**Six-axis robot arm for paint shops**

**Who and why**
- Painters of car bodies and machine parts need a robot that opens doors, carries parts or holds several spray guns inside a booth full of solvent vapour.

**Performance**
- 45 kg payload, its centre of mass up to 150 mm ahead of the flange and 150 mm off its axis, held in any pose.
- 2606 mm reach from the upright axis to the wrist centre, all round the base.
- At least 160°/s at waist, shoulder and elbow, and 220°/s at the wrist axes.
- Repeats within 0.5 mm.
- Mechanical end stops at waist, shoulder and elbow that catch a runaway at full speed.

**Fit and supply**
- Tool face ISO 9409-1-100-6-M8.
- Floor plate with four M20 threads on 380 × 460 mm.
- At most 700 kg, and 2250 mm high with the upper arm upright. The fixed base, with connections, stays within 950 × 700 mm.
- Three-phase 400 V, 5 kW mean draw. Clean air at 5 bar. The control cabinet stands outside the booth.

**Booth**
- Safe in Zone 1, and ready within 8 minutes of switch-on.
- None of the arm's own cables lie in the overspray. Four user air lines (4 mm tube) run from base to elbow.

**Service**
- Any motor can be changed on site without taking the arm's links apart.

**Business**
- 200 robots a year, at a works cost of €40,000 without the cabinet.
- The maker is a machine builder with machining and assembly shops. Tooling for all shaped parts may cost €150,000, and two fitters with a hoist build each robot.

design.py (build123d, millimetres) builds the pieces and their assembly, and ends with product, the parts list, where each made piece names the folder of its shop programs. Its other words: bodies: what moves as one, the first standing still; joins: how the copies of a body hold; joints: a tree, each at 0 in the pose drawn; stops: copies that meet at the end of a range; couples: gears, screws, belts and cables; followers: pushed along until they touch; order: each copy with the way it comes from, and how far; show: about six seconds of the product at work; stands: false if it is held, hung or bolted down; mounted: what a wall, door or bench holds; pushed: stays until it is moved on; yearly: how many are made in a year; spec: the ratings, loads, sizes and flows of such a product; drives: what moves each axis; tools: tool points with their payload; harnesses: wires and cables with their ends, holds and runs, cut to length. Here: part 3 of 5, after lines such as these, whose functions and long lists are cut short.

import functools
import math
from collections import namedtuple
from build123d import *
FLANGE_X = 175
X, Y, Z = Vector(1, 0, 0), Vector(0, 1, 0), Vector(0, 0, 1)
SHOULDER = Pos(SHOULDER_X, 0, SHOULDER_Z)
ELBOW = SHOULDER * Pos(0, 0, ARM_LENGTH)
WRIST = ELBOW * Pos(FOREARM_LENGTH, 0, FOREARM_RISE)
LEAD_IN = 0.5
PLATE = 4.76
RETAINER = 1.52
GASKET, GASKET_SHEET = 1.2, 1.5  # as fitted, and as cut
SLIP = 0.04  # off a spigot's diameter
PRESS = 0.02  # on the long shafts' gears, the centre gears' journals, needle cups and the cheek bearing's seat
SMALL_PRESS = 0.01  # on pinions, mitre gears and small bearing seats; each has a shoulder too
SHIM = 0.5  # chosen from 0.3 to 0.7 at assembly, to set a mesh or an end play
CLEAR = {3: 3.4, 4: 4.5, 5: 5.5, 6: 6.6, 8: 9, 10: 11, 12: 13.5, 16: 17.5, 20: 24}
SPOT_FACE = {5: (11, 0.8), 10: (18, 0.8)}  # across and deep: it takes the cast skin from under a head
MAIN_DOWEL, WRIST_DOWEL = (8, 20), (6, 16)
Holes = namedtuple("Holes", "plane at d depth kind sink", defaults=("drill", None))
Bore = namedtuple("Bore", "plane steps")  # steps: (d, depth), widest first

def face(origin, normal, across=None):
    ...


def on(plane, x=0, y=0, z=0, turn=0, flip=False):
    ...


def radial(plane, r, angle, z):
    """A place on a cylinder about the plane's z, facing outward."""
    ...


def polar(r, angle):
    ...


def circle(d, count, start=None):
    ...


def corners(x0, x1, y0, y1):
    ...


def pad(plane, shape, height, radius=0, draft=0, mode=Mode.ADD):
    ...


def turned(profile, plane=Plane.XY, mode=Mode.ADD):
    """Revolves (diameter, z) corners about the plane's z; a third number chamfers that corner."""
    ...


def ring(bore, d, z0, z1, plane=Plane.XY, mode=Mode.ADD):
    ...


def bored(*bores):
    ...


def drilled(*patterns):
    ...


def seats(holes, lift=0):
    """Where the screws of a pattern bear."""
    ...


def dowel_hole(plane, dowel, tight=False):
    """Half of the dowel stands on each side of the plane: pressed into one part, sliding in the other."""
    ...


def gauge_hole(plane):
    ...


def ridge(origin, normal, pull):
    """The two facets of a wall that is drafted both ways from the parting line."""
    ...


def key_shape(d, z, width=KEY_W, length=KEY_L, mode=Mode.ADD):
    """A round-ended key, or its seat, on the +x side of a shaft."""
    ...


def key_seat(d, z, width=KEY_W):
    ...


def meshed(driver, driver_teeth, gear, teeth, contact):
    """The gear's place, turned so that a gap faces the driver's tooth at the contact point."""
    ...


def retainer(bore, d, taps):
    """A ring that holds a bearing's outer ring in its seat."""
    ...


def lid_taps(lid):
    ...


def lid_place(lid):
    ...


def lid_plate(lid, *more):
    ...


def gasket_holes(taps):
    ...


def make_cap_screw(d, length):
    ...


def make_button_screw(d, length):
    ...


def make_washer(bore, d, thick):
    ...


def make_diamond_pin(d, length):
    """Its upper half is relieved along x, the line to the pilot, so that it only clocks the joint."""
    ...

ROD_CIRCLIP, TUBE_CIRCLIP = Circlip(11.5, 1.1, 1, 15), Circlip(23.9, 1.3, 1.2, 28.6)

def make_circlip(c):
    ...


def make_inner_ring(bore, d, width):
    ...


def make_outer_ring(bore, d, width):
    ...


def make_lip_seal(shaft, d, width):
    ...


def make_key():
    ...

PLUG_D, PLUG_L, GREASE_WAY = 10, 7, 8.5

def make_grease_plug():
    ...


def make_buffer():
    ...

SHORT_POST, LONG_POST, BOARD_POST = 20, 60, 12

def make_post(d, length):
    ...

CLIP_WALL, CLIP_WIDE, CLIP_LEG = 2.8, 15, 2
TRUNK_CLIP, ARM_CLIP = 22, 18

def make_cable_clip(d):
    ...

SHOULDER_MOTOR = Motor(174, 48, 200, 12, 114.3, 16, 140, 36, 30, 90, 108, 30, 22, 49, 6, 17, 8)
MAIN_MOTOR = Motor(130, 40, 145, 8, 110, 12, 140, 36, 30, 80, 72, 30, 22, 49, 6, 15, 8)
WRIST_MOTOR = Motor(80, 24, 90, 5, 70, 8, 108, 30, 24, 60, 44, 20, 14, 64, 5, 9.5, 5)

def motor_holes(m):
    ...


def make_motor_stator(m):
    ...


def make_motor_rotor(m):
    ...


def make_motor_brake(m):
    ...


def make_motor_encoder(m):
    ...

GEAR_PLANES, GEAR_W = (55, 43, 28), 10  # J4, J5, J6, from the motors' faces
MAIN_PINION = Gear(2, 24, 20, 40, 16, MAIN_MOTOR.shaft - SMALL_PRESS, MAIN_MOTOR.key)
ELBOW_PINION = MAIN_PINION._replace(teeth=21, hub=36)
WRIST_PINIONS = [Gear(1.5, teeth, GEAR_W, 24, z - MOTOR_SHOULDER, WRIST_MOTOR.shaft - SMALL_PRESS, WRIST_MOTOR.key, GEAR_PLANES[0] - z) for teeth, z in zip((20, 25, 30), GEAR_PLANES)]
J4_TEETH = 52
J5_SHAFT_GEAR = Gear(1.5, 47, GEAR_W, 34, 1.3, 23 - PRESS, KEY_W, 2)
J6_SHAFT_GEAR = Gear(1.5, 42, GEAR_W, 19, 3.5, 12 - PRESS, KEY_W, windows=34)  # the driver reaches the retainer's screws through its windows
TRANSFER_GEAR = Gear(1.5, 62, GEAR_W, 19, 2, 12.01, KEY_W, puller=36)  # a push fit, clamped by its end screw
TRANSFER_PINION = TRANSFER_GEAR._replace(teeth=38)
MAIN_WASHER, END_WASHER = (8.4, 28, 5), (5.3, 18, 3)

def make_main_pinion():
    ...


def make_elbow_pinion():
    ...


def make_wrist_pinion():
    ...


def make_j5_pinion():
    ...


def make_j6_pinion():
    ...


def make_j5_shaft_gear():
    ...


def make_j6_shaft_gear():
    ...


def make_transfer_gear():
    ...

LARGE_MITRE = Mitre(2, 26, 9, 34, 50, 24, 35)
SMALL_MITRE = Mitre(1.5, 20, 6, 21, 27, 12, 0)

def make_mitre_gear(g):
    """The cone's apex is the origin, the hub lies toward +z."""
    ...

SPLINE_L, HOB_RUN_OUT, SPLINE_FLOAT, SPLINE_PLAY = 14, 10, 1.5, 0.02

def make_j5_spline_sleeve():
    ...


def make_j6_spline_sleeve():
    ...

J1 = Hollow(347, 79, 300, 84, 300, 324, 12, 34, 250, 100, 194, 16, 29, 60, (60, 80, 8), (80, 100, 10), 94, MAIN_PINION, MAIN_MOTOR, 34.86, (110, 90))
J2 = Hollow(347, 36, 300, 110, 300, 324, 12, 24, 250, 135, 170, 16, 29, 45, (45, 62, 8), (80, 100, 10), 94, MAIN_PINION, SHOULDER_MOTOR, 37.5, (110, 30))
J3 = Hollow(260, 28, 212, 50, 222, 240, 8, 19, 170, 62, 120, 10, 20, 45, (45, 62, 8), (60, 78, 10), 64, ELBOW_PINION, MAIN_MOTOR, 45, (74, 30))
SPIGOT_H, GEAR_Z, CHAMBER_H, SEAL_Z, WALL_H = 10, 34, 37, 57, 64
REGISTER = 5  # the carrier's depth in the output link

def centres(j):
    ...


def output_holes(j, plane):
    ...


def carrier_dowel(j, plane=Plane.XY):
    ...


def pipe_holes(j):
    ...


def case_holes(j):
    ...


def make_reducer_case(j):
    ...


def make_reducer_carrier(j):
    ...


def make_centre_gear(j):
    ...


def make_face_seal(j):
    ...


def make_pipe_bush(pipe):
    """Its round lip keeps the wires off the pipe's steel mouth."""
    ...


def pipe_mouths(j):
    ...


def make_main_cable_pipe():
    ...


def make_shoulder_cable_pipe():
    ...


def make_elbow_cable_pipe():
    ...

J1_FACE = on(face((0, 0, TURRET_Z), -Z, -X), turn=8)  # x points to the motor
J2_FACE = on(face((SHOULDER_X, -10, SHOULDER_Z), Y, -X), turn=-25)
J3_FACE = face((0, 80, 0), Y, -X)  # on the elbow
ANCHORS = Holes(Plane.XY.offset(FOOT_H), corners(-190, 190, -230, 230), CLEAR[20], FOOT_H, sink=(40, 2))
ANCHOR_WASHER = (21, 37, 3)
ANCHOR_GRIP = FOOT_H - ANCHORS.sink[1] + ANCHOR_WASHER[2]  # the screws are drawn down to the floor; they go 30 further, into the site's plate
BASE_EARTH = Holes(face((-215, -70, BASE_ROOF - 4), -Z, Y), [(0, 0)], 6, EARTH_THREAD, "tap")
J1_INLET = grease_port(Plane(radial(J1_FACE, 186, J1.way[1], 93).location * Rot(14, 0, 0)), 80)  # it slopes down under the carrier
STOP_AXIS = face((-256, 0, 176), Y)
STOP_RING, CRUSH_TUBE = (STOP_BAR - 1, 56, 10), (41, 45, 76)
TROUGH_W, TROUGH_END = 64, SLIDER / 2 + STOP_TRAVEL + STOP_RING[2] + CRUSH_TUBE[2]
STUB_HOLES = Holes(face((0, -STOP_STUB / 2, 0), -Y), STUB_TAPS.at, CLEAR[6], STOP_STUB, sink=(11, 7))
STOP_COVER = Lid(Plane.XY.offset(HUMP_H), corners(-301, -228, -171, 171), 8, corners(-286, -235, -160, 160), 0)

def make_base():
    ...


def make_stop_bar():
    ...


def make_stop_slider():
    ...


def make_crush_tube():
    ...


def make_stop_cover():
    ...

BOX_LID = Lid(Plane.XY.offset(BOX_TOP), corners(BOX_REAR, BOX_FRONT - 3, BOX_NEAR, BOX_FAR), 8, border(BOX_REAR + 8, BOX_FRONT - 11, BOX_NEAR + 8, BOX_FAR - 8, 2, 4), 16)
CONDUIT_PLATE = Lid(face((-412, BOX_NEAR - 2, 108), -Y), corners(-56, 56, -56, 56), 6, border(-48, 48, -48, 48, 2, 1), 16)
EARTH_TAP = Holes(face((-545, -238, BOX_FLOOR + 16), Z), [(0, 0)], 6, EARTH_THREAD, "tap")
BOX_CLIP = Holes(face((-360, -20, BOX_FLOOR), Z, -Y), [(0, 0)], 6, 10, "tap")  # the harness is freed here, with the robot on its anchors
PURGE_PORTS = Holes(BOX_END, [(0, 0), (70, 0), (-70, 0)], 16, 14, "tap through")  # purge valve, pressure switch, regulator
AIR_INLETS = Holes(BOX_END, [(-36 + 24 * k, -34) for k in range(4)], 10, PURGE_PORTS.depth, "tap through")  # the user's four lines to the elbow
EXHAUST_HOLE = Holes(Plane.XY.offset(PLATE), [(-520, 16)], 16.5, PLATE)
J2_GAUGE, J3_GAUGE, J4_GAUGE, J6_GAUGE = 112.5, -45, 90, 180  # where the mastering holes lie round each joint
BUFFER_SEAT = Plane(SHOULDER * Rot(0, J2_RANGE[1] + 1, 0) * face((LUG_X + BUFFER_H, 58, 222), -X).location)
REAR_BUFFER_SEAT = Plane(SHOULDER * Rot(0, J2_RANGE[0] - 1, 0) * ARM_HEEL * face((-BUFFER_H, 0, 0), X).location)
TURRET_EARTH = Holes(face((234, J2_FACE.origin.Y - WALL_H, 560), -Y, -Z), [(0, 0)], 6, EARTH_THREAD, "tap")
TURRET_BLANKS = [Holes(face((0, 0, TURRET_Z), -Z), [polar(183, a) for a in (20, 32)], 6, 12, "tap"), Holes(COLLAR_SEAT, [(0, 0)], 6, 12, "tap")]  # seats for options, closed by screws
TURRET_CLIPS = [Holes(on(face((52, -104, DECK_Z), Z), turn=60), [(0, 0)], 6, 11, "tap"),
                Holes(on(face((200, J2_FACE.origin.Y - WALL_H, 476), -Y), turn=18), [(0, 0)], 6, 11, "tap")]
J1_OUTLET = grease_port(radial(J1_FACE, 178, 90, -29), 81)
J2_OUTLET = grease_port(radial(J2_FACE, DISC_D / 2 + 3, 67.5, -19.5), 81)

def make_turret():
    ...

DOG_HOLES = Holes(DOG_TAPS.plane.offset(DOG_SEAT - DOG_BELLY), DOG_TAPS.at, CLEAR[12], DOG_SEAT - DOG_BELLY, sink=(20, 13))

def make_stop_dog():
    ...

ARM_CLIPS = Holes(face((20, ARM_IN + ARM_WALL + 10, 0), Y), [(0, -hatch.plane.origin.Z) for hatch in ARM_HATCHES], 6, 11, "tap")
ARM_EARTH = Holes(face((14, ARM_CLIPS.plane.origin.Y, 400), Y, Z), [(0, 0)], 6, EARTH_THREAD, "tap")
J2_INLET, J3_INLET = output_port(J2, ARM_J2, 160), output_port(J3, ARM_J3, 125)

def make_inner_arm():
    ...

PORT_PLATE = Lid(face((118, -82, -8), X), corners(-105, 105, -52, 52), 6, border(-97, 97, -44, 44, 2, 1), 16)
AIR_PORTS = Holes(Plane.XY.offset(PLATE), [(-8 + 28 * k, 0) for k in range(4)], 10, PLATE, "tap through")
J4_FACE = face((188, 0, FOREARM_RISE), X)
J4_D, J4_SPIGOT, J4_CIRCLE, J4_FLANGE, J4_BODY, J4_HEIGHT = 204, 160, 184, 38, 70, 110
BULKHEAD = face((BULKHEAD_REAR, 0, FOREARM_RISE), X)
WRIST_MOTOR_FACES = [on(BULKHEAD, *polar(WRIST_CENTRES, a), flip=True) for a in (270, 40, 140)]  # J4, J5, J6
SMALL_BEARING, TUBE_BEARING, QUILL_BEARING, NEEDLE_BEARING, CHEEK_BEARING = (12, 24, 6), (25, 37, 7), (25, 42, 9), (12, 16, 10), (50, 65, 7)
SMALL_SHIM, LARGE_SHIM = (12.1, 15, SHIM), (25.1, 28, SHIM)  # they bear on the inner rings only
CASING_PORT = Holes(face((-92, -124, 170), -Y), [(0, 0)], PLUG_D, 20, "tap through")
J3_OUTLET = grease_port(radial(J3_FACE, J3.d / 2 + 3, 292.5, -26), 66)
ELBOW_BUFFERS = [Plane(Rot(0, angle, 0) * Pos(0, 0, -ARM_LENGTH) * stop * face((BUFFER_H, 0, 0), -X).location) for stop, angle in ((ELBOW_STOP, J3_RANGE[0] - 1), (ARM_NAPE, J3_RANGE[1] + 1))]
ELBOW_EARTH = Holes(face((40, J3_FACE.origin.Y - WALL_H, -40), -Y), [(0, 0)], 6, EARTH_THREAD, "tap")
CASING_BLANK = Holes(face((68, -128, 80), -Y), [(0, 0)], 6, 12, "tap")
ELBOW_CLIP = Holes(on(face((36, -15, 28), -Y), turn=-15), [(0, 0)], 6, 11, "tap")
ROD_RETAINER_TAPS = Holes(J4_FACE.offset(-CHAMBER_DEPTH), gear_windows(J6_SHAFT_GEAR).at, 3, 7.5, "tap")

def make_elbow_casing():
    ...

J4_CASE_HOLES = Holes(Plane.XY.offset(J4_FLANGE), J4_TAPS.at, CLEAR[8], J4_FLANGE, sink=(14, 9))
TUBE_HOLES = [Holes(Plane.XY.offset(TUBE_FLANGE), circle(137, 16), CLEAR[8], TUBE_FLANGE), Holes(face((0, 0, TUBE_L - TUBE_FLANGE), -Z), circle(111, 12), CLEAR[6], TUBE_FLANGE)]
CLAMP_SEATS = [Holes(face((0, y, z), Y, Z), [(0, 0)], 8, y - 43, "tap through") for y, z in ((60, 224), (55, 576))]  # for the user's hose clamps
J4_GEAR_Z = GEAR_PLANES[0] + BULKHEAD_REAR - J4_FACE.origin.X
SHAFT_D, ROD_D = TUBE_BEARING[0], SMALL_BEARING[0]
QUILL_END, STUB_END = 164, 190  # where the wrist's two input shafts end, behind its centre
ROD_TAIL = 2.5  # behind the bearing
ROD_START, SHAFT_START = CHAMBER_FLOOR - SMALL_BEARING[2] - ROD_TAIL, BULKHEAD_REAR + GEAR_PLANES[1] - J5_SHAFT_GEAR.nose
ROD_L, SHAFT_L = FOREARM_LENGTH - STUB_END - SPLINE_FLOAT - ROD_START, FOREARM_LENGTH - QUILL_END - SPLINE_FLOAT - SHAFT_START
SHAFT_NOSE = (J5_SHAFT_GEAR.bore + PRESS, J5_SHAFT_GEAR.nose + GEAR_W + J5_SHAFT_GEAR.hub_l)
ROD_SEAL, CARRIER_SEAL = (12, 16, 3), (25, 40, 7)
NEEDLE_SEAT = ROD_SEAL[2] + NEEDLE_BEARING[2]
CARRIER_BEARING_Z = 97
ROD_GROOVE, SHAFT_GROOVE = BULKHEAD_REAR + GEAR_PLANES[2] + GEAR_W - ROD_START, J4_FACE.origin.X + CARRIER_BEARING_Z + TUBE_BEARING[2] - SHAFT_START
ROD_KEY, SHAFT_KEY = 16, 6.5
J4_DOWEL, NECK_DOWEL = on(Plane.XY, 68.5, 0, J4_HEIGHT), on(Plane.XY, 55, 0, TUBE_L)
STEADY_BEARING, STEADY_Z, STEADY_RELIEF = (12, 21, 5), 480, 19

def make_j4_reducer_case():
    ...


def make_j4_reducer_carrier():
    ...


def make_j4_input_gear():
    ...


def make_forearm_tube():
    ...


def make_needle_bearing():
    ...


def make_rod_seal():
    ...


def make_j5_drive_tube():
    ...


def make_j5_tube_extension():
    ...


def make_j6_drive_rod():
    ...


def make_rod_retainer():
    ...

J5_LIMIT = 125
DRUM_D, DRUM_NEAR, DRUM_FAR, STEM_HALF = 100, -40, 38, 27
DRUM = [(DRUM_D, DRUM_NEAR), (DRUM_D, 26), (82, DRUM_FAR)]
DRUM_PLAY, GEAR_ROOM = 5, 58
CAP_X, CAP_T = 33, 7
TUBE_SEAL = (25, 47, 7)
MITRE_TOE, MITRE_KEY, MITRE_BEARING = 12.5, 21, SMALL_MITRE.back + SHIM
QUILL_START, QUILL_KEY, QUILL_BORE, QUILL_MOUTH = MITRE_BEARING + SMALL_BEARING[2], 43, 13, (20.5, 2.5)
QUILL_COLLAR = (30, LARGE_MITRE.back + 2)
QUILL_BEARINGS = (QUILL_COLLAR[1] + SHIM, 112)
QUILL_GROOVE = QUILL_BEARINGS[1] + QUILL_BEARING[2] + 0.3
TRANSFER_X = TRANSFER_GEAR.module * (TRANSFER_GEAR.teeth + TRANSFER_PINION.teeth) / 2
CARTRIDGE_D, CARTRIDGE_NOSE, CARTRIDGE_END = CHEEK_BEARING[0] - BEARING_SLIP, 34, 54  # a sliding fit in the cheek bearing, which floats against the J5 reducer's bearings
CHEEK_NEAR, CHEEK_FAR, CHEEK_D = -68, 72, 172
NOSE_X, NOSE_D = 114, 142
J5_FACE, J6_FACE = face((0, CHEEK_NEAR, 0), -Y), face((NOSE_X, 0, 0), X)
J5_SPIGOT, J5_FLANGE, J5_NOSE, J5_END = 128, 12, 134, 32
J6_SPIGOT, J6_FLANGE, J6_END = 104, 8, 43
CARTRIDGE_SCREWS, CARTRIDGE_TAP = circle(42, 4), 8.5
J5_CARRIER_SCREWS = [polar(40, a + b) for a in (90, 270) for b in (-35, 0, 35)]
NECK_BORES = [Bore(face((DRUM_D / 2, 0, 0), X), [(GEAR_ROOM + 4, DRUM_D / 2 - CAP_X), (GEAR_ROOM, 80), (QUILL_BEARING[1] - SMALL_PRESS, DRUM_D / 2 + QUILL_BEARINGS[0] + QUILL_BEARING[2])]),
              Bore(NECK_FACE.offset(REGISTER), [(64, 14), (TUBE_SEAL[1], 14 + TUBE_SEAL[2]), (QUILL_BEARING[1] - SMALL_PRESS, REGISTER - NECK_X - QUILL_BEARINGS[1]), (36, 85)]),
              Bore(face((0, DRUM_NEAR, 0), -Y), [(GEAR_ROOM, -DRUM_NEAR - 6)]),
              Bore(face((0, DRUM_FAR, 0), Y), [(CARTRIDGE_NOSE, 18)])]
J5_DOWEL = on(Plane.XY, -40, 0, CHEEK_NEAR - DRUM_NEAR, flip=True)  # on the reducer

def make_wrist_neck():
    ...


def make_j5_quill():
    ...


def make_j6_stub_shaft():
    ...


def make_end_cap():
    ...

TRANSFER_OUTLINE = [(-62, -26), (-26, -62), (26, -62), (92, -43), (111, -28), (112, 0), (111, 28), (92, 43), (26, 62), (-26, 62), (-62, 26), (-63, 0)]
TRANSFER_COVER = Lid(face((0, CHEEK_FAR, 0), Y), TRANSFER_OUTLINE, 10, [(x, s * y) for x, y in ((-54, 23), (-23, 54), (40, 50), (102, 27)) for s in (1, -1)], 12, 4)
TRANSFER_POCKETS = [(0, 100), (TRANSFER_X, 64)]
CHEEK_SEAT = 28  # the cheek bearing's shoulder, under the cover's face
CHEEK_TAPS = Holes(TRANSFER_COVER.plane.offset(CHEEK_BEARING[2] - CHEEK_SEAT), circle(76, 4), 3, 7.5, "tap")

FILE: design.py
HOUSING_BORES = [Bore(J5_FACE, [(J5_SPIGOT, 20), (DRUM_D + DRUM_PLAY, DRUM_NEAR - CHEEK_NEAR - 2)]),
                 Bore(TRANSFER_COVER.plane, [(TRANSFER_POCKETS[0][1], CHEEK_FAR - CARTRIDGE_END), (86, CHEEK_SEAT - CHEEK_BEARING[2]), (CHEEK_BEARING[1] - PRESS, CHEEK_SEAT),
                                            (CHEEK_BEARING[0] + 9, CHEEK_FAR - DRUM_FAR - 2)]),
                 Bore(on(TRANSFER_COVER.plane, TRANSFER_X), [(TRANSFER_POCKETS[1][1], CHEEK_FAR - CARTRIDGE_END), (CHEEK_BEARING[0] + 1, CHEEK_FAR - DRUM_FAR), (CARTRIDGE_NOSE, CHEEK_FAR)]),
                 Bore(J6_FACE, [(J6_SPIGOT, 4), (38, NOSE_X - TRANSFER_X)])]
J6_GREASE = Holes(face((89, 58, -58), Y - Z), [(0, 0)], PLUG_D, 11, "tap", SPOT_FACE[PLUG_D])
HOUSING_HOLES = [Holes(J5_FACE, circle(148, 16), 5, 14.5, "tap"), Holes(J6_FACE, [polar(65, a + b) for a in range(45, 360, 90) for b in (-12, 0, 12)], 5, 13.5, "tap"), lid_taps(TRANSFER_COVER),
                 Holes(face((TRANSFER_X, DRUM_FAR, 0), Y), CARTRIDGE_SCREWS, 3, CARTRIDGE_TAP, "tap"), J6_GREASE, Holes(J6_GREASE.plane, [(0, 0)], 8.5, 66),
                 gauge_hole(radial(J5_FACE, CHEEK_D / 2, 90, -14)), gauge_hole(radial(J6_FACE, NOSE_D / 2, J6_GAUGE, -10))]
TRANSFER_GREASE = Holes(Plane.XY.offset(PLATE), [(-32, 0)], PLUG_D, PLATE, "tap through")  # the outlet of the transfer gears


@functools.cache
def housing_casting():
    gap = (DRUM_NEAR - 2, DRUM_FAR + 2)
    with BuildPart() as housing:
        pad(face((0, gap[0], 0), -Y), [(30, -70), (88, -56), (89.5, 0), (88, 56), (30, 70)], 22)  # web of the near cheek
        pad(face((J6_GREASE.plane.origin.X, 55, -30), -Z), corners(-13, 13, -13, 13), 38, 8, 2)  # grease boss
        for plane in (J6_GREASE.plane, *ridge((0, gap[0] - 21, 0), -Y, Z)):
            split(bisect_by=plane, keep=Keep.BOTTOM)
        turned([(0, 0), (NOSE_D, 0), (NOSE_D, -20), (NOSE_D + 4, -22), (NOSE_D + 4, -32), (NOSE_D - 6, -38), (NOSE_D - 10, -70), (0, -70)], J6_FACE)
        pad(J5_FACE.offset(-3), [(0, -90), (92, -90), (90, 0), (92, 90), (0, 90)], 20, mode=Mode.SUBTRACT)
        pad(TRANSFER_COVER.plane.offset(-1), corners(0, NOSE_X, -90, 90), 20, mode=Mode.SUBTRACT)
        turned([(0, 0), (CHEEK_D, 0, 3), (CHEEK_D, CHEEK_NEAR - gap[0]), (0, CHEEK_NEAR - gap[0])], J5_FACE)
        pad(TRANSFER_COVER.plane, TRANSFER_OUTLINE, gap[1] - CHEEK_FAR, TRANSFER_COVER.radius)
        pad(face((NOSE_X - 11, 0, 8 - NOSE_D / 2), -Z), corners(-9, 9, -14, 14), 10, 3, 3)  # witness lug, kept low to clear the neck's flange
        turned([(0, gap[0]), (DRUM_D + DRUM_PLAY, gap[0]), *((d + DRUM_PLAY, y + 2) for d, y in DRUM[1:]), (0, gap[1])], face((0, 0, 0), Y), Mode.SUBTRACT)
        for side in (1, -1):  # the neck's stem swings in here
            swung = on(face((0, gap[1], 0), -Y), turn=side * (180 - J5_LIMIT))
            pad(swung, corners(0, 160, -side * (STEM_HALF + 3), side * 90), gap[1] - gap[0], mode=Mode.SUBTRACT)
    return housing.part


def make_wrist_housing():
    with BuildPart() as housing:
        add(housing_casting())
        bored(*HOUSING_BORES)
        drilled(*HOUSING_HOLES, CHEEK_TAPS)
    return housing.part


def make_cheek_retainer():
    return retainer(61, 85, CHEEK_TAPS)


def make_transfer_cover():
    return lid_plate(TRANSFER_COVER, TRANSFER_GREASE)


def make_transfer_gasket():
    with BuildPart() as gasket:
        pad(Plane.XY, TRANSFER_OUTLINE, GASKET_SHEET, TRANSFER_COVER.radius)
        for x, d in TRANSFER_POCKETS:
            pad(on(Plane.XY, x), d, GASKET_SHEET, mode=Mode.SUBTRACT)
        drilled(gasket_holes(lid_taps(TRANSFER_COVER)))
    return gasket.part


CARTRIDGE_HOLES = Holes(Plane.XY.offset(CARTRIDGE_END), CARTRIDGE_SCREWS, CLEAR[3], CARTRIDGE_END - DRUM_FAR, sink=(6, 3.5))
CARTRIDGE_BEARINGS = (MITRE_BEARING, CARTRIDGE_END - SMALL_BEARING[2])
CARTRIDGE_FLOAT = 0.2  # behind the far bearing's outer ring
TRANSFER_Z = CARTRIDGE_END + SHIM + TRANSFER_GEAR.hub_l
CROSS_SHAFT, CROSS_COLLAR = (MITRE_TOE, TRANSFER_Z + GEAR_W - 0.5), 15
CROSS_KEYS = (MITRE_KEY, CARTRIDGE_END + 5.7)
CROSS_TAP = Holes(Plane.XY.offset(CROSS_SHAFT[1]), [(0, 0)], 5, 10, "tap")


@functools.cache
def make_bearing_cartridge():
    (near, far), seat, width = CARTRIDGE_BEARINGS, SMALL_BEARING[1] - SMALL_PRESS, SMALL_BEARING[2]
    with BuildPart() as cartridge:
        turned([(seat, near, LEAD_IN), (CARTRIDGE_NOSE - SLIP, near, LEAD_IN), (CARTRIDGE_NOSE - SLIP, DRUM_FAR), (CARTRIDGE_D, DRUM_FAR, LEAD_IN), (CARTRIDGE_D, CARTRIDGE_END, 0.3),
                (seat, CARTRIDGE_END, LEAD_IN), (seat, far - CARTRIDGE_FLOAT), (20, far - CARTRIDGE_FLOAT), (20, near + width), (seat, near + width)])
        drilled(CARTRIDGE_HOLES)
    return cartridge.part


@functools.cache
def make_cross_shaft():
    (start, end), near, far = CROSS_SHAFT, CARTRIDGE_BEARINGS[0] + SMALL_BEARING[2], CARTRIDGE_BEARINGS[1]
    with BuildPart() as shaft:
        turned([(0, start), (ROD_D, start, LEAD_IN), (ROD_D, near), (CROSS_COLLAR, near), (CROSS_COLLAR, far), (ROD_D, far), (ROD_D, end, LEAD_IN), (0, end)])
        drilled(CROSS_TAP)
        for z in CROSS_KEYS:
            key_shape(ROD_D, z, mode=Mode.SUBTRACT)
    return shaft.part


J5_CASE_HOLES = Holes(Plane.XY.offset(J5_FLANGE), HOUSING_HOLES[0].at, CLEAR[5], J5_FLANGE)
J5_COVER_TAPS = Holes(Plane.XY.offset(J5_END), circle(122, 8), 5, 10, "tap through")
J5_BACK = CHEEK_NEAR - DRUM_NEAR
J5_CARRIER_HOLES = Holes(Plane.XY.offset(J5_END - 2), J5_CARRIER_SCREWS, CLEAR[8], J5_END - 2 - J5_BACK, sink=(14, 9))
J5_COVER_H = 15
J5_COVER_HOLES = [Holes(Plane.XY.offset(J5_COVER_H), J5_COVER_TAPS.at, CLEAR[5], J5_COVER_H, sink=(9.5, 10)), Holes(Plane.XY.offset(J5_COVER_H), [(0, 0)], PLUG_D, 9, "tap through")]

def make_j5_reducer_case():
    with BuildPart() as case:
        turned([(DRUM_D, -18), (J5_SPIGOT - SLIP, -18, 1), (J5_SPIGOT - SLIP, 0), (160, 0), (160, J5_FLANGE, 1), (J5_NOSE, J5_FLANGE), (J5_NOSE, J5_END, LEAD_IN), (110, J5_END, LEAD_IN), (110, J5_END - 4),
                (DRUM_D, J5_END - 4), (DRUM_D, 20), (108, 20), (108, -10), (DRUM_D, -10)])
        drilled(J5_CASE_HOLES, J5_COVER_TAPS)
    return case.part


def make_j5_reducer_carrier():
    d, pocket = DRUM_D - 2 * SLIP, CHEEK_NEAR + LARGE_MITRE.back + 3
    with BuildPart() as carrier:
        turned([(40, J5_BACK - 4), (GEAR_ROOM - SLIP, J5_BACK - 4, LEAD_IN), (GEAR_ROOM - SLIP, J5_BACK), (d, J5_BACK), (d, SLIP - 10), (d + 8, SLIP - 10), (d + 8, 20 - SLIP), (d, 20 - SLIP),
                (d, J5_END - 2), (25.06, J5_END - 2), (25.06, 10), (32, 10), (32, 0), (25.06, 0), (25.06, pocket), (40, pocket)])
        drilled(J5_CARRIER_HOLES, dowel_hole(J5_DOWEL, WRIST_DOWEL, True))
    return carrier.part


def make_j5_reducer_input():
    """Along z from the wrist's centre."""
    with BuildPart() as shaft:
        turned([(0, 24), (LARGE_MITRE.bore, 24, LEAD_IN), (LARGE_MITRE.bore, LARGE_MITRE.back), (QUILL_COLLAR[0], LARGE_MITRE.back), QUILL_COLLAR, (SHAFT_D, QUILL_COLLAR[1]), (SHAFT_D, 92, LEAD_IN), (0, 92)])
        ring(0, 31, SLIP - CHEEK_NEAR, 10 - SLIP - CHEEK_NEAR)
        key_shape(LARGE_MITRE.bore, QUILL_KEY)
    return shaft.part


def make_j5_cover():
    with BuildPart() as cover:
        turned([(0, 6), (100, 6), (100, -3), (110 - SLIP, -3, LEAD_IN), (110 - SLIP, 0), (J5_NOSE, 0, LEAD_IN), (J5_NOSE, 7), (102, J5_COVER_H), (0, J5_COVER_H)])
        drilled(*J5_COVER_HOLES)
    return cover.part


J6_CASE_HOLES = Holes(Plane.XY.offset(J6_END - 2), HOUSING_HOLES[1].at, CLEAR[5], J6_END - 2, sink=(11, J6_END - 2 - J6_FLANGE))
TOOL_D, TOOL_RECESS, TOOL_H = 125, 63, FLANGE_X - NOSE_X - J6_END  # ISO 9409-1-100-6-M8
TOOL_HOLES = [Holes(Plane.XY.offset(TOOL_H), circle(81, 6, 15), CLEAR[8], TOOL_H, sink=(14, 9)), Holes(Plane.XY.offset(TOOL_H), circle(100, 6, 30), 8, TOOL_H, "tap through"),
              Holes(Plane.XY.offset(TOOL_H), [polar(50, 120)], 8, TOOL_H, "ream")]
J6_OUTPUT_TAPS = Holes(Plane.XY.offset(J6_END), TOOL_HOLES[0].at, 8, 14, "tap through")
J6_OUTLET = Holes(Plane.XY.offset(J6_END + 4), [(0, 0)], PLUG_D, 10, "tap through")  # for the J6 reducer's grease
J6_DOWEL = on(on(Plane.XY, turn=45), 38, 0, J6_END)
TOOL_PINS = [dowel_hole(on(J6_DOWEL, z=-J6_END, flip=True), WRIST_DOWEL), gauge_hole(radial(Plane.XY, TOOL_D / 2, J6_GAUGE, TOOL_H / 2))]


def make_j6_reducer_case():
    with BuildPart() as case:
        turned([(98, -3), (J6_SPIGOT - SLIP, -3, LEAD_IN), (J6_SPIGOT - SLIP, 0), (NOSE_D, 0, LEAD_IN), (NOSE_D, J6_FLANGE), (130, J6_FLANGE), (128, J6_END - 2, 1), (98, J6_END - 2), (98, 32), (108, 32), (108, 6), (98, 6)])
        drilled(J6_CASE_HOLES)
    return case.part


def make_j6_reducer_carrier():
    d = 98 - 2 * SLIP
    with BuildPart() as carrier:
        turned([(15.06, -2), (d, -2), (d, 6 + SLIP), (d + 10, 6 + SLIP), (d + 10, 32 - SLIP), (d, 32 - SLIP), (d, J6_END), (40 - SLIP, J6_END), (40 - SLIP, J6_END + 4, LEAD_IN), (0, J6_END + 4),
                (0, 20), (21, 20), (21, 12), (15.06, 12)])
        drilled(J6_OUTPUT_TAPS, J6_OUTLET, dowel_hole(J6_DOWEL, WRIST_DOWEL, True))
        ring(0, GREASE_WAY, 0, J6_END, mode=Mode.SUBTRACT)  # through it a pin backs the input while its mitre gear is pressed on
    return carrier.part


def make_j6_reducer_input():
    """Along z from the apex of its mitre gear."""
    start = NOSE_X - TRANSFER_X
    with BuildPart() as shaft:
        turned([(0, MITRE_TOE), (ROD_D, MITRE_TOE, LEAD_IN), (ROD_D, SMALL_MITRE.back), (CROSS_COLLAR, SMALL_MITRE.back), (CROSS_COLLAR, start + 12 + SLIP),
                (20, start + 12 + SLIP), (20, start + 20 - SLIP), (0, start + 20 - SLIP)])
        key_shape(ROD_D, CROSS_KEYS[0])
    return shaft.part


def make_tool_flange():
    with BuildPart() as flange:
        turned([(40, 0, LEAD_IN), (TOOL_D, 0, LEAD_IN), (TOOL_D, TOOL_H, 1), (TOOL_RECESS, TOOL_H, LEAD_IN), (TOOL_RECESS, TOOL_H - 8), (40, TOOL_H - 8)])
        drilled(*TOOL_HOLES, *TOOL_PINS)
    return flange.part


# ---------------------------------------------------------------- places
def along(place, z, flip=False):
    return place * Pos(0, 0, z) * Rot(180 * flip, 0, 0)


def within(place, places):
    return [place * p for p in places]


def motor_place(j, joint):
    return joint * Pos(centres(j), 0, -WALL_H)


def rotor_place(j, joint):
    return meshed(joint, j.teeth, motor_place(j, joint), j.pinion.teeth, (joint * Pos(j.pinion.module * j.teeth / 2, 0, 0)).position)


def key_place(shaft, d, z):
    return shaft * key_seat(d, z).location


AT_J1, AT_J2, AT_J3, AT_J4 = J1_FACE.location, J2_FACE.location, ELBOW * J3_FACE.location, ELBOW * J4_FACE.location
AT_J5, AT_J6 = WRIST * J5_FACE.location, WRIST * J6_FACE.location
AT_TUBE = along(AT_J4, J4_HEIGHT)
AT_SHAFT, AT_ROD = along(AT_J4, SHAFT_START - J4_FACE.origin.X), along(AT_J4, ROD_START - J4_FACE.origin.X)
MOTORS = [motor_place(J1, AT_J1) * Rot(0, 0, -90), motor_place(J2, AT_J2) * Rot(0, 0, -90), motor_place(J3, AT_J3) * Rot(0, 0, 180), *[along(ELBOW * seat.location, 0, True) for seat in WRIST_MOTOR_FACES]]
ROTORS = [rotor_place(J1, AT_J1), rotor_place(J2, AT_J2), rotor_place(J3, AT_J3),
          *[meshed(AT_J4, teeth, motor, pinion.teeth, (motor.position + AT_J4.position) / 2) for motor, pinion, teeth in zip(MOTORS[3:], WRIST_PINIONS, (J4_TEETH, J5_SHAFT_GEAR.teeth, J6_SHAFT_GEAR.teeth))]]
PINIONS = [along(rotor, z) for rotor, z in zip(ROTORS, [WALL_H - GEAR_Z] * 3 + list(GEAR_PLANES))]
PINION_ENDS = [along(place, g.width + g.nose) for place, g in zip(PINIONS, [MAIN_PINION, MAIN_PINION, ELBOW_PINION, *WRIST_PINIONS])]
CENTRE, NOSE_CENTRE = WRIST.position, WRIST.position + X * TRANSFER_X
AT_MITRES = face(CENTRE, -X).location
AT_J5_INPUT = meshed(AT_MITRES, LARGE_MITRE.teeth, face(CENTRE, -Y).location, LARGE_MITRE.teeth, CENTRE - X - Y)
CARTRIDGES = [face(CENTRE, Y).location, face(NOSE_CENTRE, Y).location]
AT_CROSS = meshed(AT_MITRES, SMALL_MITRE.teeth, CARTRIDGES[0], SMALL_MITRE.teeth, CENTRE - X + Y)
AT_NOSE_CROSS = meshed(AT_CROSS, TRANSFER_GEAR.teeth, CARTRIDGES[1], TRANSFER_PINION.teeth, CENTRE + X)
AT_J6_INPUT = meshed(AT_NOSE_CROSS, SMALL_MITRE.teeth, face(NOSE_CENTRE, X).location, SMALL_MITRE.teeth, NOSE_CENTRE + X + Y)
AT_CONNECTOR = along(lid_place(CONDUIT_PLATE), PLATE)
TRUNK_CLIPS = [seats(BOX_CLIP, SHORT_POST)[0], seats(TURRET_CLIPS[0], SHORT_POST)[0], seats(TURRET_CLIPS[1], LONG_POST)[0]]
UPPER_CLIPS = [*within(SHOULDER, seats(ARM_CLIPS, SHORT_POST)), ELBOW * seats(ELBOW_CLIP, LONG_POST)[0]]
AT_VALVE, AT_SWITCH = (along(port, -PURGE_PORTS.depth, True) for port in seats(PURGE_PORTS)[:2])
AT_RELIEF = lid_place(BOX_LID) * seats(EXHAUST_HOLE)[0]
AT_FLOW = along(AT_RELIEF, -PLATE, True)
AIR_FITTINGS = [*within(ELBOW * lid_place(PORT_PLATE), seats(AIR_PORTS)), *seats(AIR_INLETS)]
AT_DIFFUSER = along(ELBOW * CASING_PORT.plane.location, -CASING_PORT.depth, True) * Rot(0, 0, 100)
EARTH_LUG, EARTH_WASHER = 1, (6.1, 12, 1.2)  # each lug lies on a milled, unpainted face, under a spring washer that is drawn flat
EARTHS = [link * taps.plane.location for link, taps in ((Pos(), EARTH_TAP), (Pos(), BASE_EARTH), (Pos(), TURRET_EARTH), (SHOULDER, ARM_EARTH), (ELBOW, ELBOW_EARTH))]
MAIN_DOWELS = [joint * carrier_dowel(j).location for j, joint in ((J1, AT_J1), (J2, AT_J2), (J3, AT_J3))]
TROUGH_ENDS = [along(STOP_AXIS.location, -TROUGH_END), along(STOP_AXIS.location, TROUGH_END, True)]
MAIN_PLUGS = [link * way.plane.location for link, (way, _) in ((Pos(), J1_OUTLET), (Pos(), J1_INLET), (Pos(), J2_OUTLET), (SHOULDER, J2_INLET), (ELBOW, J3_OUTLET), (SHOULDER, J3_INLET))]
WRIST_DOWELS = [place * dowel.location for place, dowel in ((AT_J4, J4_DOWEL), (AT_TUBE, on(NECK_DOWEL, flip=True)), (AT_J5, J5_DOWEL), (AT_J6, J6_DOWEL))]
BLANKS = [*seats(TURRET_BLANKS[0]), *seats(TURRET_BLANKS[1]), ELBOW * CASING_BLANK.plane.location]

if __name__ == "__main__":
    assembly = Compound(children=[
        Location() * make_turret(),  # Turret-1
        along(AT_J1, -SEAL_Z) * make_lip_seal(*J1.seal),  # Main pipe seal-1
        along(AT_J1, -CHAMBER_H, True) * make_outer_ring(*J1.bearing),  # Main gear bearing outer ring-1
        along(AT_J1, -CHAMBER_H, True) * make_inner_ring(*J1.bearing),  # Main gear bearing inner ring-1
        AT_J1 * make_reducer_case(J1),  # J1 reducer case-1
        AT_J1 * make_reducer_carrier(J1),  # J1 reducer carrier-1
        AT_J1 * make_centre_gear(J1),  # J1 centre gear-1
        *[place * make_cap_screw(12, 50) for place in within(AT_J1, seats(case_holes(J1)))],  # J1 case screw
        Location() * make_base(),  # Base-1
        *[place * make_cap_screw(16, 55) for place in seats(output_holes(J1, J1_FACE)[0])],  # J1 output screw
        AT_J1 * make_main_cable_pipe(),  # Main cable pipe-1
        *[place * make_cap_screw(5, 12) for place in within(AT_J1, seats(pipe_holes(J1)))],  # Pipe screw
        *[place * make_grease_plug() for place in MAIN_PLUGS],  # Grease plug
        along(AT_J2, -SEAL_Z) * make_lip_seal(*J2.seal),  # Shoulder pipe seal-1
        along(AT_J2, -CHAMBER_H, True) * make_outer_ring(*J2.bearing),  # Main gear bearing outer ring-2
        along(AT_J2, -CHAMBER_H, True) * make_inner_ring(*J2.bearing),  # Main gear bearing inner ring-2
        AT_J2 * make_reducer_case(J2),  # J2 reducer case-1
        AT_J2 * make_reducer_carrier(J2),  # J2 reducer carrier-1
        AT_J2 * make_centre_gear(J2),  # J2 centre gear-1
        *[place * make_cap_screw(12, 40) for place in within(AT_J2, seats(case_holes(J2)))],  # J2 case screw
        AT_J2 * make_face_seal(J2),  # J2 face seal-1
        MOTORS[0] * make_motor_stator(MAIN_MOTOR),  # Main motor stator-1
        ROTORS[0] * make_motor_rotor(MAIN_MOTOR),  # Main motor rotor-1
        MOTORS[0] * make_motor_brake(MAIN_MOTOR),  # Main motor brake-1
        MOTORS[0] * make_motor_encoder(MAIN_MOTOR),  # Main motor encoder-1
        PINIONS[0] * make_main_pinion(),  # Main pinion-1
        PINION_ENDS[0] * make_washer(*MAIN_WASHER),  # Pinion washer-1
        along(PINION_ENDS[0], MAIN_WASHER[2]) * make_cap_screw(8, 25),  # Pinion screw-1
        *[place * make_cap_screw(8, 25) for place in within(MOTORS[0], seats(motor_holes(MAIN_MOTOR)))],  # Main motor screw
        seats(TURRET_CLIPS[0])[0] * make_post(6, SHORT_POST),  # Short clip post-1
        TRUNK_CLIPS[1] * make_cable_clip(TRUNK_CLIP),  # Trunk cable clip-1
        along(TRUNK_CLIPS[1], CLIP_LEG) * make_cap_screw(6, 10),  # Clip screw-1
        MOTORS[1] * make_motor_stator(SHOULDER_MOTOR),  # Shoulder motor stator-1
        ROTORS[1] * make_motor_rotor(SHOULDER_MOTOR),  # Shoulder motor rotor-1
        MOTORS[1] * make_motor_brake(SHOULDER_MOTOR),  # Shoulder motor brake-1
        MOTORS[1] * make_motor_encoder(SHOULDER_MOTOR),  # Shoulder motor encoder-1
        PINIONS[1] * make_main_pinion(),  # Main pinion-2
        PINION_ENDS[1] * make_washer(*MAIN_WASHER),  # Pinion washer-2
        along(PINION_ENDS[1], MAIN_WASHER[2]) * make_cap_screw(8, 25),  # Pinion screw-2
        *[place * make_cap_screw(12, 30) for place in within(MOTORS[1], seats(motor_holes(SHOULDER_MOTOR)))],  # Shoulder motor screw
        seats(TURRET_CLIPS[1])[0] * make_post(6, LONG_POST),  # Long clip post-1
        TRUNK_CLIPS[2] * make_cable_clip(ARM_CLIP),  # Arm cable clip-1
        along(TRUNK_CLIPS[2], CLIP_LEG) * make_cap_screw(6, 10),  # Clip screw-2
        BUFFER_SEAT.location * make_buffer(),  # Stop buffer-1
        Location() * make_stop_dog(),  # Stop dog-1
        *[place * make_cap_screw(12, 40) for place in seats(DOG_HOLES)],  # Dog screw
        SHOULDER * make_inner_arm(),  # Inner arm-1
        *[place * make_cap_screw(16, 55) for place in seats(output_holes(J2, J2_FACE)[0])],  # J2 output screw
        AT_J2 * make_shoulder_cable_pipe(),  # Shoulder cable pipe-1
        *[place * make_cap_screw(5, 12) for place in within(AT_J2, seats(pipe_holes(J2)))],  # Pipe screw
        SHOULDER * seats(ARM_CLIPS)[0] * make_post(6, SHORT_POST),  # Short clip post-2
        UPPER_CLIPS[0] * make_cable_clip(ARM_CLIP),  # Arm cable clip-2
        along(UPPER_CLIPS[0], CLIP_LEG) * make_cap_screw(6, 10),  # Clip screw-3
        SHOULDER * seats(ARM_CLIPS)[1] * make_post(6, SHORT_POST),  # Short clip post-3
        UPPER_CLIPS[1] * make_cable_clip(ARM_CLIP),  # Arm cable clip-3
        along(UPPER_CLIPS[1], CLIP_LEG) * make_cap_screw(6, 10),  # Clip screw-4
        ELBOW * make_elbow_casing(),  # Elbow casing-1
        along(AT_J3, -SEAL_Z) * make_lip_seal(*J3.seal),  # Elbow pipe seal-1
        along(AT_J3, -CHAMBER_H, True) * make_outer_ring(*J3.bearing),  # Elbow gear bearing outer ring-1
        along(AT_J3, -CHAMBER_H, True) * make_inner_ring(*J3.bearing),  # Elbow gear bearing inner ring-1
        AT_J3 * make_reducer_case(J3),  # J3 reducer case-1
        AT_J3 * make_reducer_carrier(J3),  # J3 reducer carrier-1
        AT_J3 * make_centre_gear(J3),  # J3 centre gear-1
        *[place * make_cap_screw(8, 35) for place in within(AT_J3, seats(case_holes(J3)))],  # J3 case screw
        AT_J3 * make_face_seal(J3),  # J3 face seal-1
        *[place * make_cap_screw(10, 35) for place in within(ELBOW, seats(output_holes(J3, J3_FACE)[0]))],  # J3 output screw
        AT_J3 * make_elbow_cable_pipe(),  # Elbow cable pipe-1
        *[place * make_cap_screw(5, 12) for place in within(AT_J3, seats(pipe_holes(J3)))],  # Pipe screw
        MOTORS[2] * make_motor_stator(MAIN_MOTOR),  # Main motor stator-2
        ROTORS[2] * make_motor_rotor(MAIN_MOTOR),  # Main motor rotor-2
        MOTORS[2] * make_motor_brake(MAIN_MOTOR),  # Main motor brake-2
        MOTORS[2] * make_motor_encoder(MAIN_MOTOR),  # Main motor encoder-2
        PINIONS[2] * make_elbow_pinion(),  # Elbow pinion-1
        PINION_ENDS[2] * make_washer(*MAIN_WASHER),  # Pinion washer-3
        along(PINION_ENDS[2], MAIN_WASHER[2]) * make_cap_screw(8, 25),  # Pinion screw-3
        *[place * make_cap_screw(8, 25) for place in within(MOTORS[2], seats(motor_holes(MAIN_MOTOR)))],  # Main motor screw
        ELBOW * seats(ELBOW_CLIP)[0] * make_post(6, LONG_POST),  # Long clip post-2
        UPPER_CLIPS[2] * make_cable_clip(ARM_CLIP),  # Arm cable clip-4
        along(UPPER_CLIPS[2], CLIP_LEG) * make_cap_screw(6, 10),  # Clip screw-5
        ELBOW * ELBOW_BUFFERS[0].location * make_buffer(),  # Stop buffer-2
        ELBOW * ELBOW_BUFFERS[1].location * make_buffer(),  # Stop buffer-3
        REAR_BUFFER_SEAT.location * make_buffer(),  # Stop buffer-4
        STOP_AXIS.location * make_stop_bar(),  # Stop bar-1
        Pos(STOP_AXIS.origin) * make_stop_slider(),  # Stop slider-1
        *[place * make_crush_tube() for place in TROUGH_ENDS],  # Crush tube
        *[along(place, CRUSH_TUBE[2]) * make_washer(*STOP_RING) for place in TROUGH_ENDS],  # Buffer ring
        *[place * make_cap_screw(6, 30) for place in within(STOP_AXIS.location, seats(STUB_HOLES))],  # Stop bar screw
        STOP_COVER.plane.location * make_stop_cover(),  # Stop cover-1
        *[place * make_button_screw(5, 12) for place in seats(lid_taps(STOP_COVER), PLATE)],  # Stop cover screw
        *[place * make_washer(*ANCHOR_WASHER) for place in seats(ANCHORS)],  # Anchor washer
        *[place * make_cap_screw(20, ANCHOR_GRIP) for place in seats(ANCHORS, ANCHOR_WASHER[2])],  # Anchor screw
        *[along(place, -MAIN_DOWEL[1] / 2) * make_diamond_pin(*MAIN_DOWEL) for place in MAIN_DOWELS],  # Main diamond pin
        *[along(place, -WRIST_DOWEL[1] / 2) * make_diamond_pin(*WRIST_DOWEL) for place in WRIST_DOWELS],  # Wrist diamond pin
        *[place * make_pipe_bush(J1.pipe) for place in within(AT_J1, pipe_mouths(J1))],  # Main pipe bush
        *[place * make_pipe_bush(J2.pipe) for place in within(AT_J2, pipe_mouths(J2))],  # Shoulder pipe bush
        *[place * make_pipe_bush(J3.pipe) for place in within(AT_J3, pipe_mouths(J3))],  # Elbow pipe bush
        *[place * make_cap_screw(6, 10) for place in BLANKS],  # Blanking screw
        along(AT_ROD, ROD_TAIL) * make_outer_ring(*SMALL_BEARING),  # Small bearing outer ring-1
        along(AT_ROD, ROD_TAIL) * make_inner_ring(*SMALL_BEARING),  # Small bearing inner ring-1
        AT_ROD * make_j6_drive_rod(),  # J6 drive rod-1
        key_place(AT_ROD, ROD_D, ROD_KEY) * make_key(),  # Gear key-1
        along(ELBOW * BULKHEAD.location, GEAR_PLANES[2]) * make_j6_shaft_gear(),  # J6 shaft gear-1
        along(AT_ROD, ROD_TAIL + SMALL_BEARING[2]) * make_washer(*SMALL_SHIM),  # Small shim-1
        along(AT_ROD, ROD_GROOVE) * make_circlip(ROD_CIRCLIP),  # Rod circlip-1
        ELBOW * ROD_RETAINER_TAPS.plane.location * make_rod_retainer(),  # Rod retainer-1
        *[place * make_button_screw(3, 8) for place in within(ELBOW, seats(ROD_RETAINER_TAPS, RETAINER))],  # Retainer screw
        MOTORS[5] * make_motor_stator(WRIST_MOTOR),  # Wrist motor stator-1
        ROTORS[5] * make_motor_rotor(WRIST_MOTOR),  # Wrist motor rotor-1
        MOTORS[5] * make_motor_brake(WRIST_MOTOR),  # Wrist motor brake-1
        MOTORS[5] * make_motor_encoder(WRIST_MOTOR),  # Wrist motor encoder-1
        PINIONS[5] * make_j6_pinion(),  # J6 pinion-1
        PINION_ENDS[5] * make_washer(*END_WASHER),  # End washer-1
        along(PINION_ENDS[5], END_WASHER[2]) * make_cap_screw(5, 12),  # Wrist pinion screw-1
        *[place * make_cap_screw(5, 16) for place in within(MOTORS[5], seats(motor_holes(WRIST_MOTOR)))],  # Wrist motor screw
        AT_SHAFT * make_j5_drive_tube(),  # J5 drive tube-1
        AT_SHAFT * make_j5_tube_extension(),  # J5 tube extension-1
        along(AT_SHAFT, STEADY_Z) * make_outer_ring(*STEADY_BEARING),  # Steady bearing outer ring-1
        along(AT_SHAFT, STEADY_Z) * make_inner_ring(*STEADY_BEARING),  # Steady bearing inner ring-1
        AT_SHAFT * make_needle_bearing(),  # Needle bearing-1
        along(AT_SHAFT, NEEDLE_BEARING[2]) * make_rod_seal(),  # Rod seal-1
        along(AT_SHAFT, SHAFT_NOSE[1]) * make_washer(*LARGE_SHIM),  # Large shim-1
        key_place(AT_SHAFT, SHAFT_NOSE[0], SHAFT_KEY) * make_key(),  # Gear key-2
        along(ELBOW * BULKHEAD.location, GEAR_PLANES[1] + J5_SHAFT_GEAR.width, True) * make_j5_shaft_gear(),  # J5 shaft gear-1
        MOTORS[4] * make_motor_stator(WRIST_MOTOR),  # Wrist motor stator-2
        ROTORS[4] * make_motor_rotor(WRIST_MOTOR),  # Wrist motor rotor-2
        MOTORS[4] * make_motor_brake(WRIST_MOTOR),  # Wrist motor brake-2
        MOTORS[4] * make_motor_encoder(WRIST_MOTOR),  # Wrist motor encoder-2
        PINIONS[4] * make_j5_pinion(),  # J5 pinion-1
        PINION_ENDS[4] * make_washer(*END_WASHER),  # End washer-2
        along(PINION_ENDS[4], END_WASHER[2]) * make_cap_screw(5, 12),  # Wrist pinion screw-2
        *[place * make_cap_screw(5, 16) for place in within(MOTORS[4], seats(motor_holes(WRIST_MOTOR)))],  # Wrist motor screw
        MOTORS[3] * make_motor_stator(WRIST_MOTOR),  # Wrist motor stator-3
        ROTORS[3] * make_motor_rotor(WRIST_MOTOR),  # Wrist motor rotor-3
        MOTORS[3] * make_motor_brake(WRIST_MOTOR),  # Wrist motor brake-3
        MOTORS[3] * make_motor_encoder(WRIST_MOTOR),  # Wrist motor encoder-3
        PINIONS[3] * make_wrist_pinion(),  # Wrist pinion-1
        PINION_ENDS[3] * make_washer(*END_WASHER),  # End washer-3
        along(PINION_ENDS[3], END_WASHER[2]) * make_cap_screw(5, 12),  # Wrist pinion screw-3
        *[place * make_cap_screw(5, 16) for place in within(MOTORS[3], seats(motor_holes(WRIST_MOTOR)))],  # Wrist motor screw
        along(AT_J4, J4_GEAR_Z) * make_outer_ring(*TUBE_BEARING),  # Tube bearing outer ring-1
        along(AT_J4, J4_GEAR_Z) * make_inner_ring(*TUBE_BEARING),  # Tube bearing inner ring-1
        AT_J4 * make_j4_reducer_case(),  # J4 reducer case-1
        AT_J4 * make_j4_reducer_carrier(),  # J4 reducer carrier-1
        AT_J4 * make_j4_input_gear(),  # J4 input gear-1
        *[place * make_cap_screw(8, 45) for place in within(AT_J4, seats(J4_CASE_HOLES))],  # J4 case screw
        along(AT_J4, CARRIER_BEARING_Z) * make_outer_ring(*TUBE_BEARING),  # Tube bearing outer ring-2
        along(AT_J4, CARRIER_BEARING_Z) * make_inner_ring(*TUBE_BEARING),  # Tube bearing inner ring-2
        along(AT_SHAFT, SHAFT_GROOVE) * make_circlip(TUBE_CIRCLIP),  # Tube circlip-1
        along(AT_TUBE, REGISTER, True) * make_lip_seal(*CARRIER_SEAL),  # Carrier seal-1

        along(AT_SHAFT, SHAFT_L - SPLINE_L - HOB_RUN_OUT) * make_j5_spline_sleeve(),  # J5 spline sleeve-1
        along(AT_ROD, ROD_L - SPLINE_L - HOB_RUN_OUT) * make_j6_spline_sleeve(),  # J6 spline sleeve-1
        AT_TUBE * make_forearm_tube(),  # Forearm tube-1
        *[place * make_cap_screw(8, 30) for place in within(AT_TUBE, seats(TUBE_HOLES[0]))],  # Tube root screw
        *[place * make_cap_screw(8, 12) for place in within(AT_TUBE, [seat.plane.location for seat in CLAMP_SEATS])],  # Clamp seat screw
        WRIST * make_wrist_neck(),  # Wrist neck-1
        along(WRIST * NECK_BORES[1].plane.location, -NECK_BORES[1].steps[0][1], True) * make_lip_seal(*TUBE_SEAL),  # Neck seal-1
        *[along(AT_MITRES, z) * make_outer_ring(*QUILL_BEARING) for z in QUILL_BEARINGS],  # Quill bearing outer ring
        *[along(AT_MITRES, z) * make_inner_ring(*QUILL_BEARING) for z in QUILL_BEARINGS],  # Quill bearing inner ring
        AT_MITRES * make_j5_quill(),  # J5 quill-1
        along(AT_MITRES, QUILL_COLLAR[1]) * make_washer(*LARGE_SHIM),  # Large shim-2
        along(AT_MITRES, QUILL_GROOVE) * make_circlip(TUBE_CIRCLIP),  # Tube circlip-2
        along(AT_MITRES, QUILL_END - NEEDLE_SEAT) * make_needle_bearing(),  # Needle bearing-2
        along(AT_MITRES, QUILL_END - ROD_SEAL[2]) * make_rod_seal(),  # Rod seal-2
        AT_MITRES * make_j6_stub_shaft(),  # J6 stub shaft-1
        along(AT_MITRES, QUILL_START) * make_circlip(ROD_CIRCLIP),  # Rod circlip-2
        along(AT_ROD, ROD_TAIL - ROD_CIRCLIP.thick) * make_circlip(ROD_CIRCLIP),  # Rod circlip-3
        along(AT_MITRES, SMALL_MITRE.back) * make_washer(*SMALL_SHIM),  # Small shim-2
        *[place * make_cap_screw(6, 25) for place in within(AT_TUBE, seats(TUBE_HOLES[1]))],  # Neck screw
        key_place(AT_MITRES, LARGE_MITRE.bore, QUILL_KEY) * make_key(),  # Gear key-3
        AT_MITRES * make_mitre_gear(LARGE_MITRE),  # Large mitre gear-1
        key_place(AT_MITRES, ROD_D, MITRE_KEY) * make_key(),  # Gear key-4
        AT_MITRES * make_mitre_gear(SMALL_MITRE),  # Small mitre gear-1
        face(CENTRE + X * CAP_X, X).location * make_end_cap(),  # End cap-1
        WRIST * make_wrist_housing(),  # Wrist housing-1
        AT_J5 * make_j5_reducer_case(),  # J5 reducer case-1
        AT_J5 * make_j5_reducer_carrier(),  # J5 reducer carrier-1
        AT_J5_INPUT * make_j5_reducer_input(),  # J5 reducer input-1
        AT_J5_INPUT * make_mitre_gear(LARGE_MITRE),  # Large mitre gear-2
        *[place * make_cap_screw(5, 25) for place in within(AT_J5, seats(J5_CASE_HOLES))],  # J5 case screw
        *[place * make_cap_screw(8, 60) for place in within(AT_J5, seats(J5_CARRIER_HOLES))],  # J5 carrier screw
        along(AT_J5, J5_END) * make_j5_cover(),  # J5 cover-1
        *[place * make_cap_screw(5, 12) for place in within(along(AT_J5, J5_END), seats(J5_COVER_HOLES[0]))],  # J5 cover screw
        along(AT_J5, J5_END + J5_COVER_H) * make_grease_plug(),  # Grease plug-7
        along(CARTRIDGES[0], CHEEK_FAR - CHEEK_SEAT) * make_outer_ring(*CHEEK_BEARING),  # Cheek bearing outer ring-1
        along(CARTRIDGES[0], CHEEK_FAR - CHEEK_SEAT) * make_inner_ring(*CHEEK_BEARING),  # Cheek bearing inner ring-1
        WRIST * CHEEK_TAPS.plane.location * make_cheek_retainer(),  # Cheek retainer-1
        *[place * make_button_screw(3, 8) for place in within(WRIST, seats(CHEEK_TAPS, RETAINER))],  # Retainer screw
        CARTRIDGES[0] * make_bearing_cartridge(),  # Bearing cartridge-1
        along(CARTRIDGES[0], CARTRIDGE_BEARINGS[0]) * make_outer_ring(*SMALL_BEARING),  # Small bearing outer ring-2
        along(CARTRIDGES[0], CARTRIDGE_BEARINGS[0]) * make_inner_ring(*SMALL_BEARING),  # Small bearing inner ring-2
        along(CARTRIDGES[0], CARTRIDGE_BEARINGS[1]) * make_outer_ring(*SMALL_BEARING),  # Small bearing outer ring-3
        along(CARTRIDGES[0], CARTRIDGE_BEARINGS[1]) * make_inner_ring(*SMALL_BEARING),  # Small bearing inner ring-3
        AT_CROSS * make_cross_shaft(),  # Cross shaft-1
        key_place(AT_CROSS, ROD_D, CROSS_KEYS[0]) * make_key(),  # Gear key-5
        key_place(AT_CROSS, ROD_D, CROSS_KEYS[1]) * make_key(),  # Gear key-6
        AT_CROSS * make_mitre_gear(SMALL_MITRE),  # Small mitre gear-2
        *[place * make_cap_screw(3, 20) for place in within(CARTRIDGES[0], seats(CARTRIDGE_HOLES))],  # Cartridge screw
        along(AT_CROSS, TRANSFER_Z) * make_transfer_gear(),  # Transfer gear-1
        CARTRIDGES[1] * make_bearing_cartridge(),  # Bearing cartridge-2
        along(CARTRIDGES[1], CARTRIDGE_BEARINGS[0]) * make_outer_ring(*SMALL_BEARING),  # Small bearing outer ring-4
        along(CARTRIDGES[1], CARTRIDGE_BEARINGS[0]) * make_inner_ring(*SMALL_BEARING),  # Small bearing inner ring-4
        along(CARTRIDGES[1], CARTRIDGE_BEARINGS[1]) * make_outer_ring(*SMALL_BEARING),  # Small bearing outer ring-5
        along(CARTRIDGES[1], CARTRIDGE_BEARINGS[1]) * make_inner_ring(*SMALL_BEARING),  # Small bearing inner ring-5
        AT_NOSE_CROSS * make_cross_shaft(),  # Cross shaft-2
        key_place(AT_NOSE_CROSS, ROD_D, CROSS_KEYS[0]) * make_key(),  # Gear key-7
        key_place(AT_NOSE_CROSS, ROD_D, CROSS_KEYS[1]) * make_key(),  # Gear key-8
        AT_NOSE_CROSS * make_mitre_gear(SMALL_MITRE),  # Small mitre gear-3
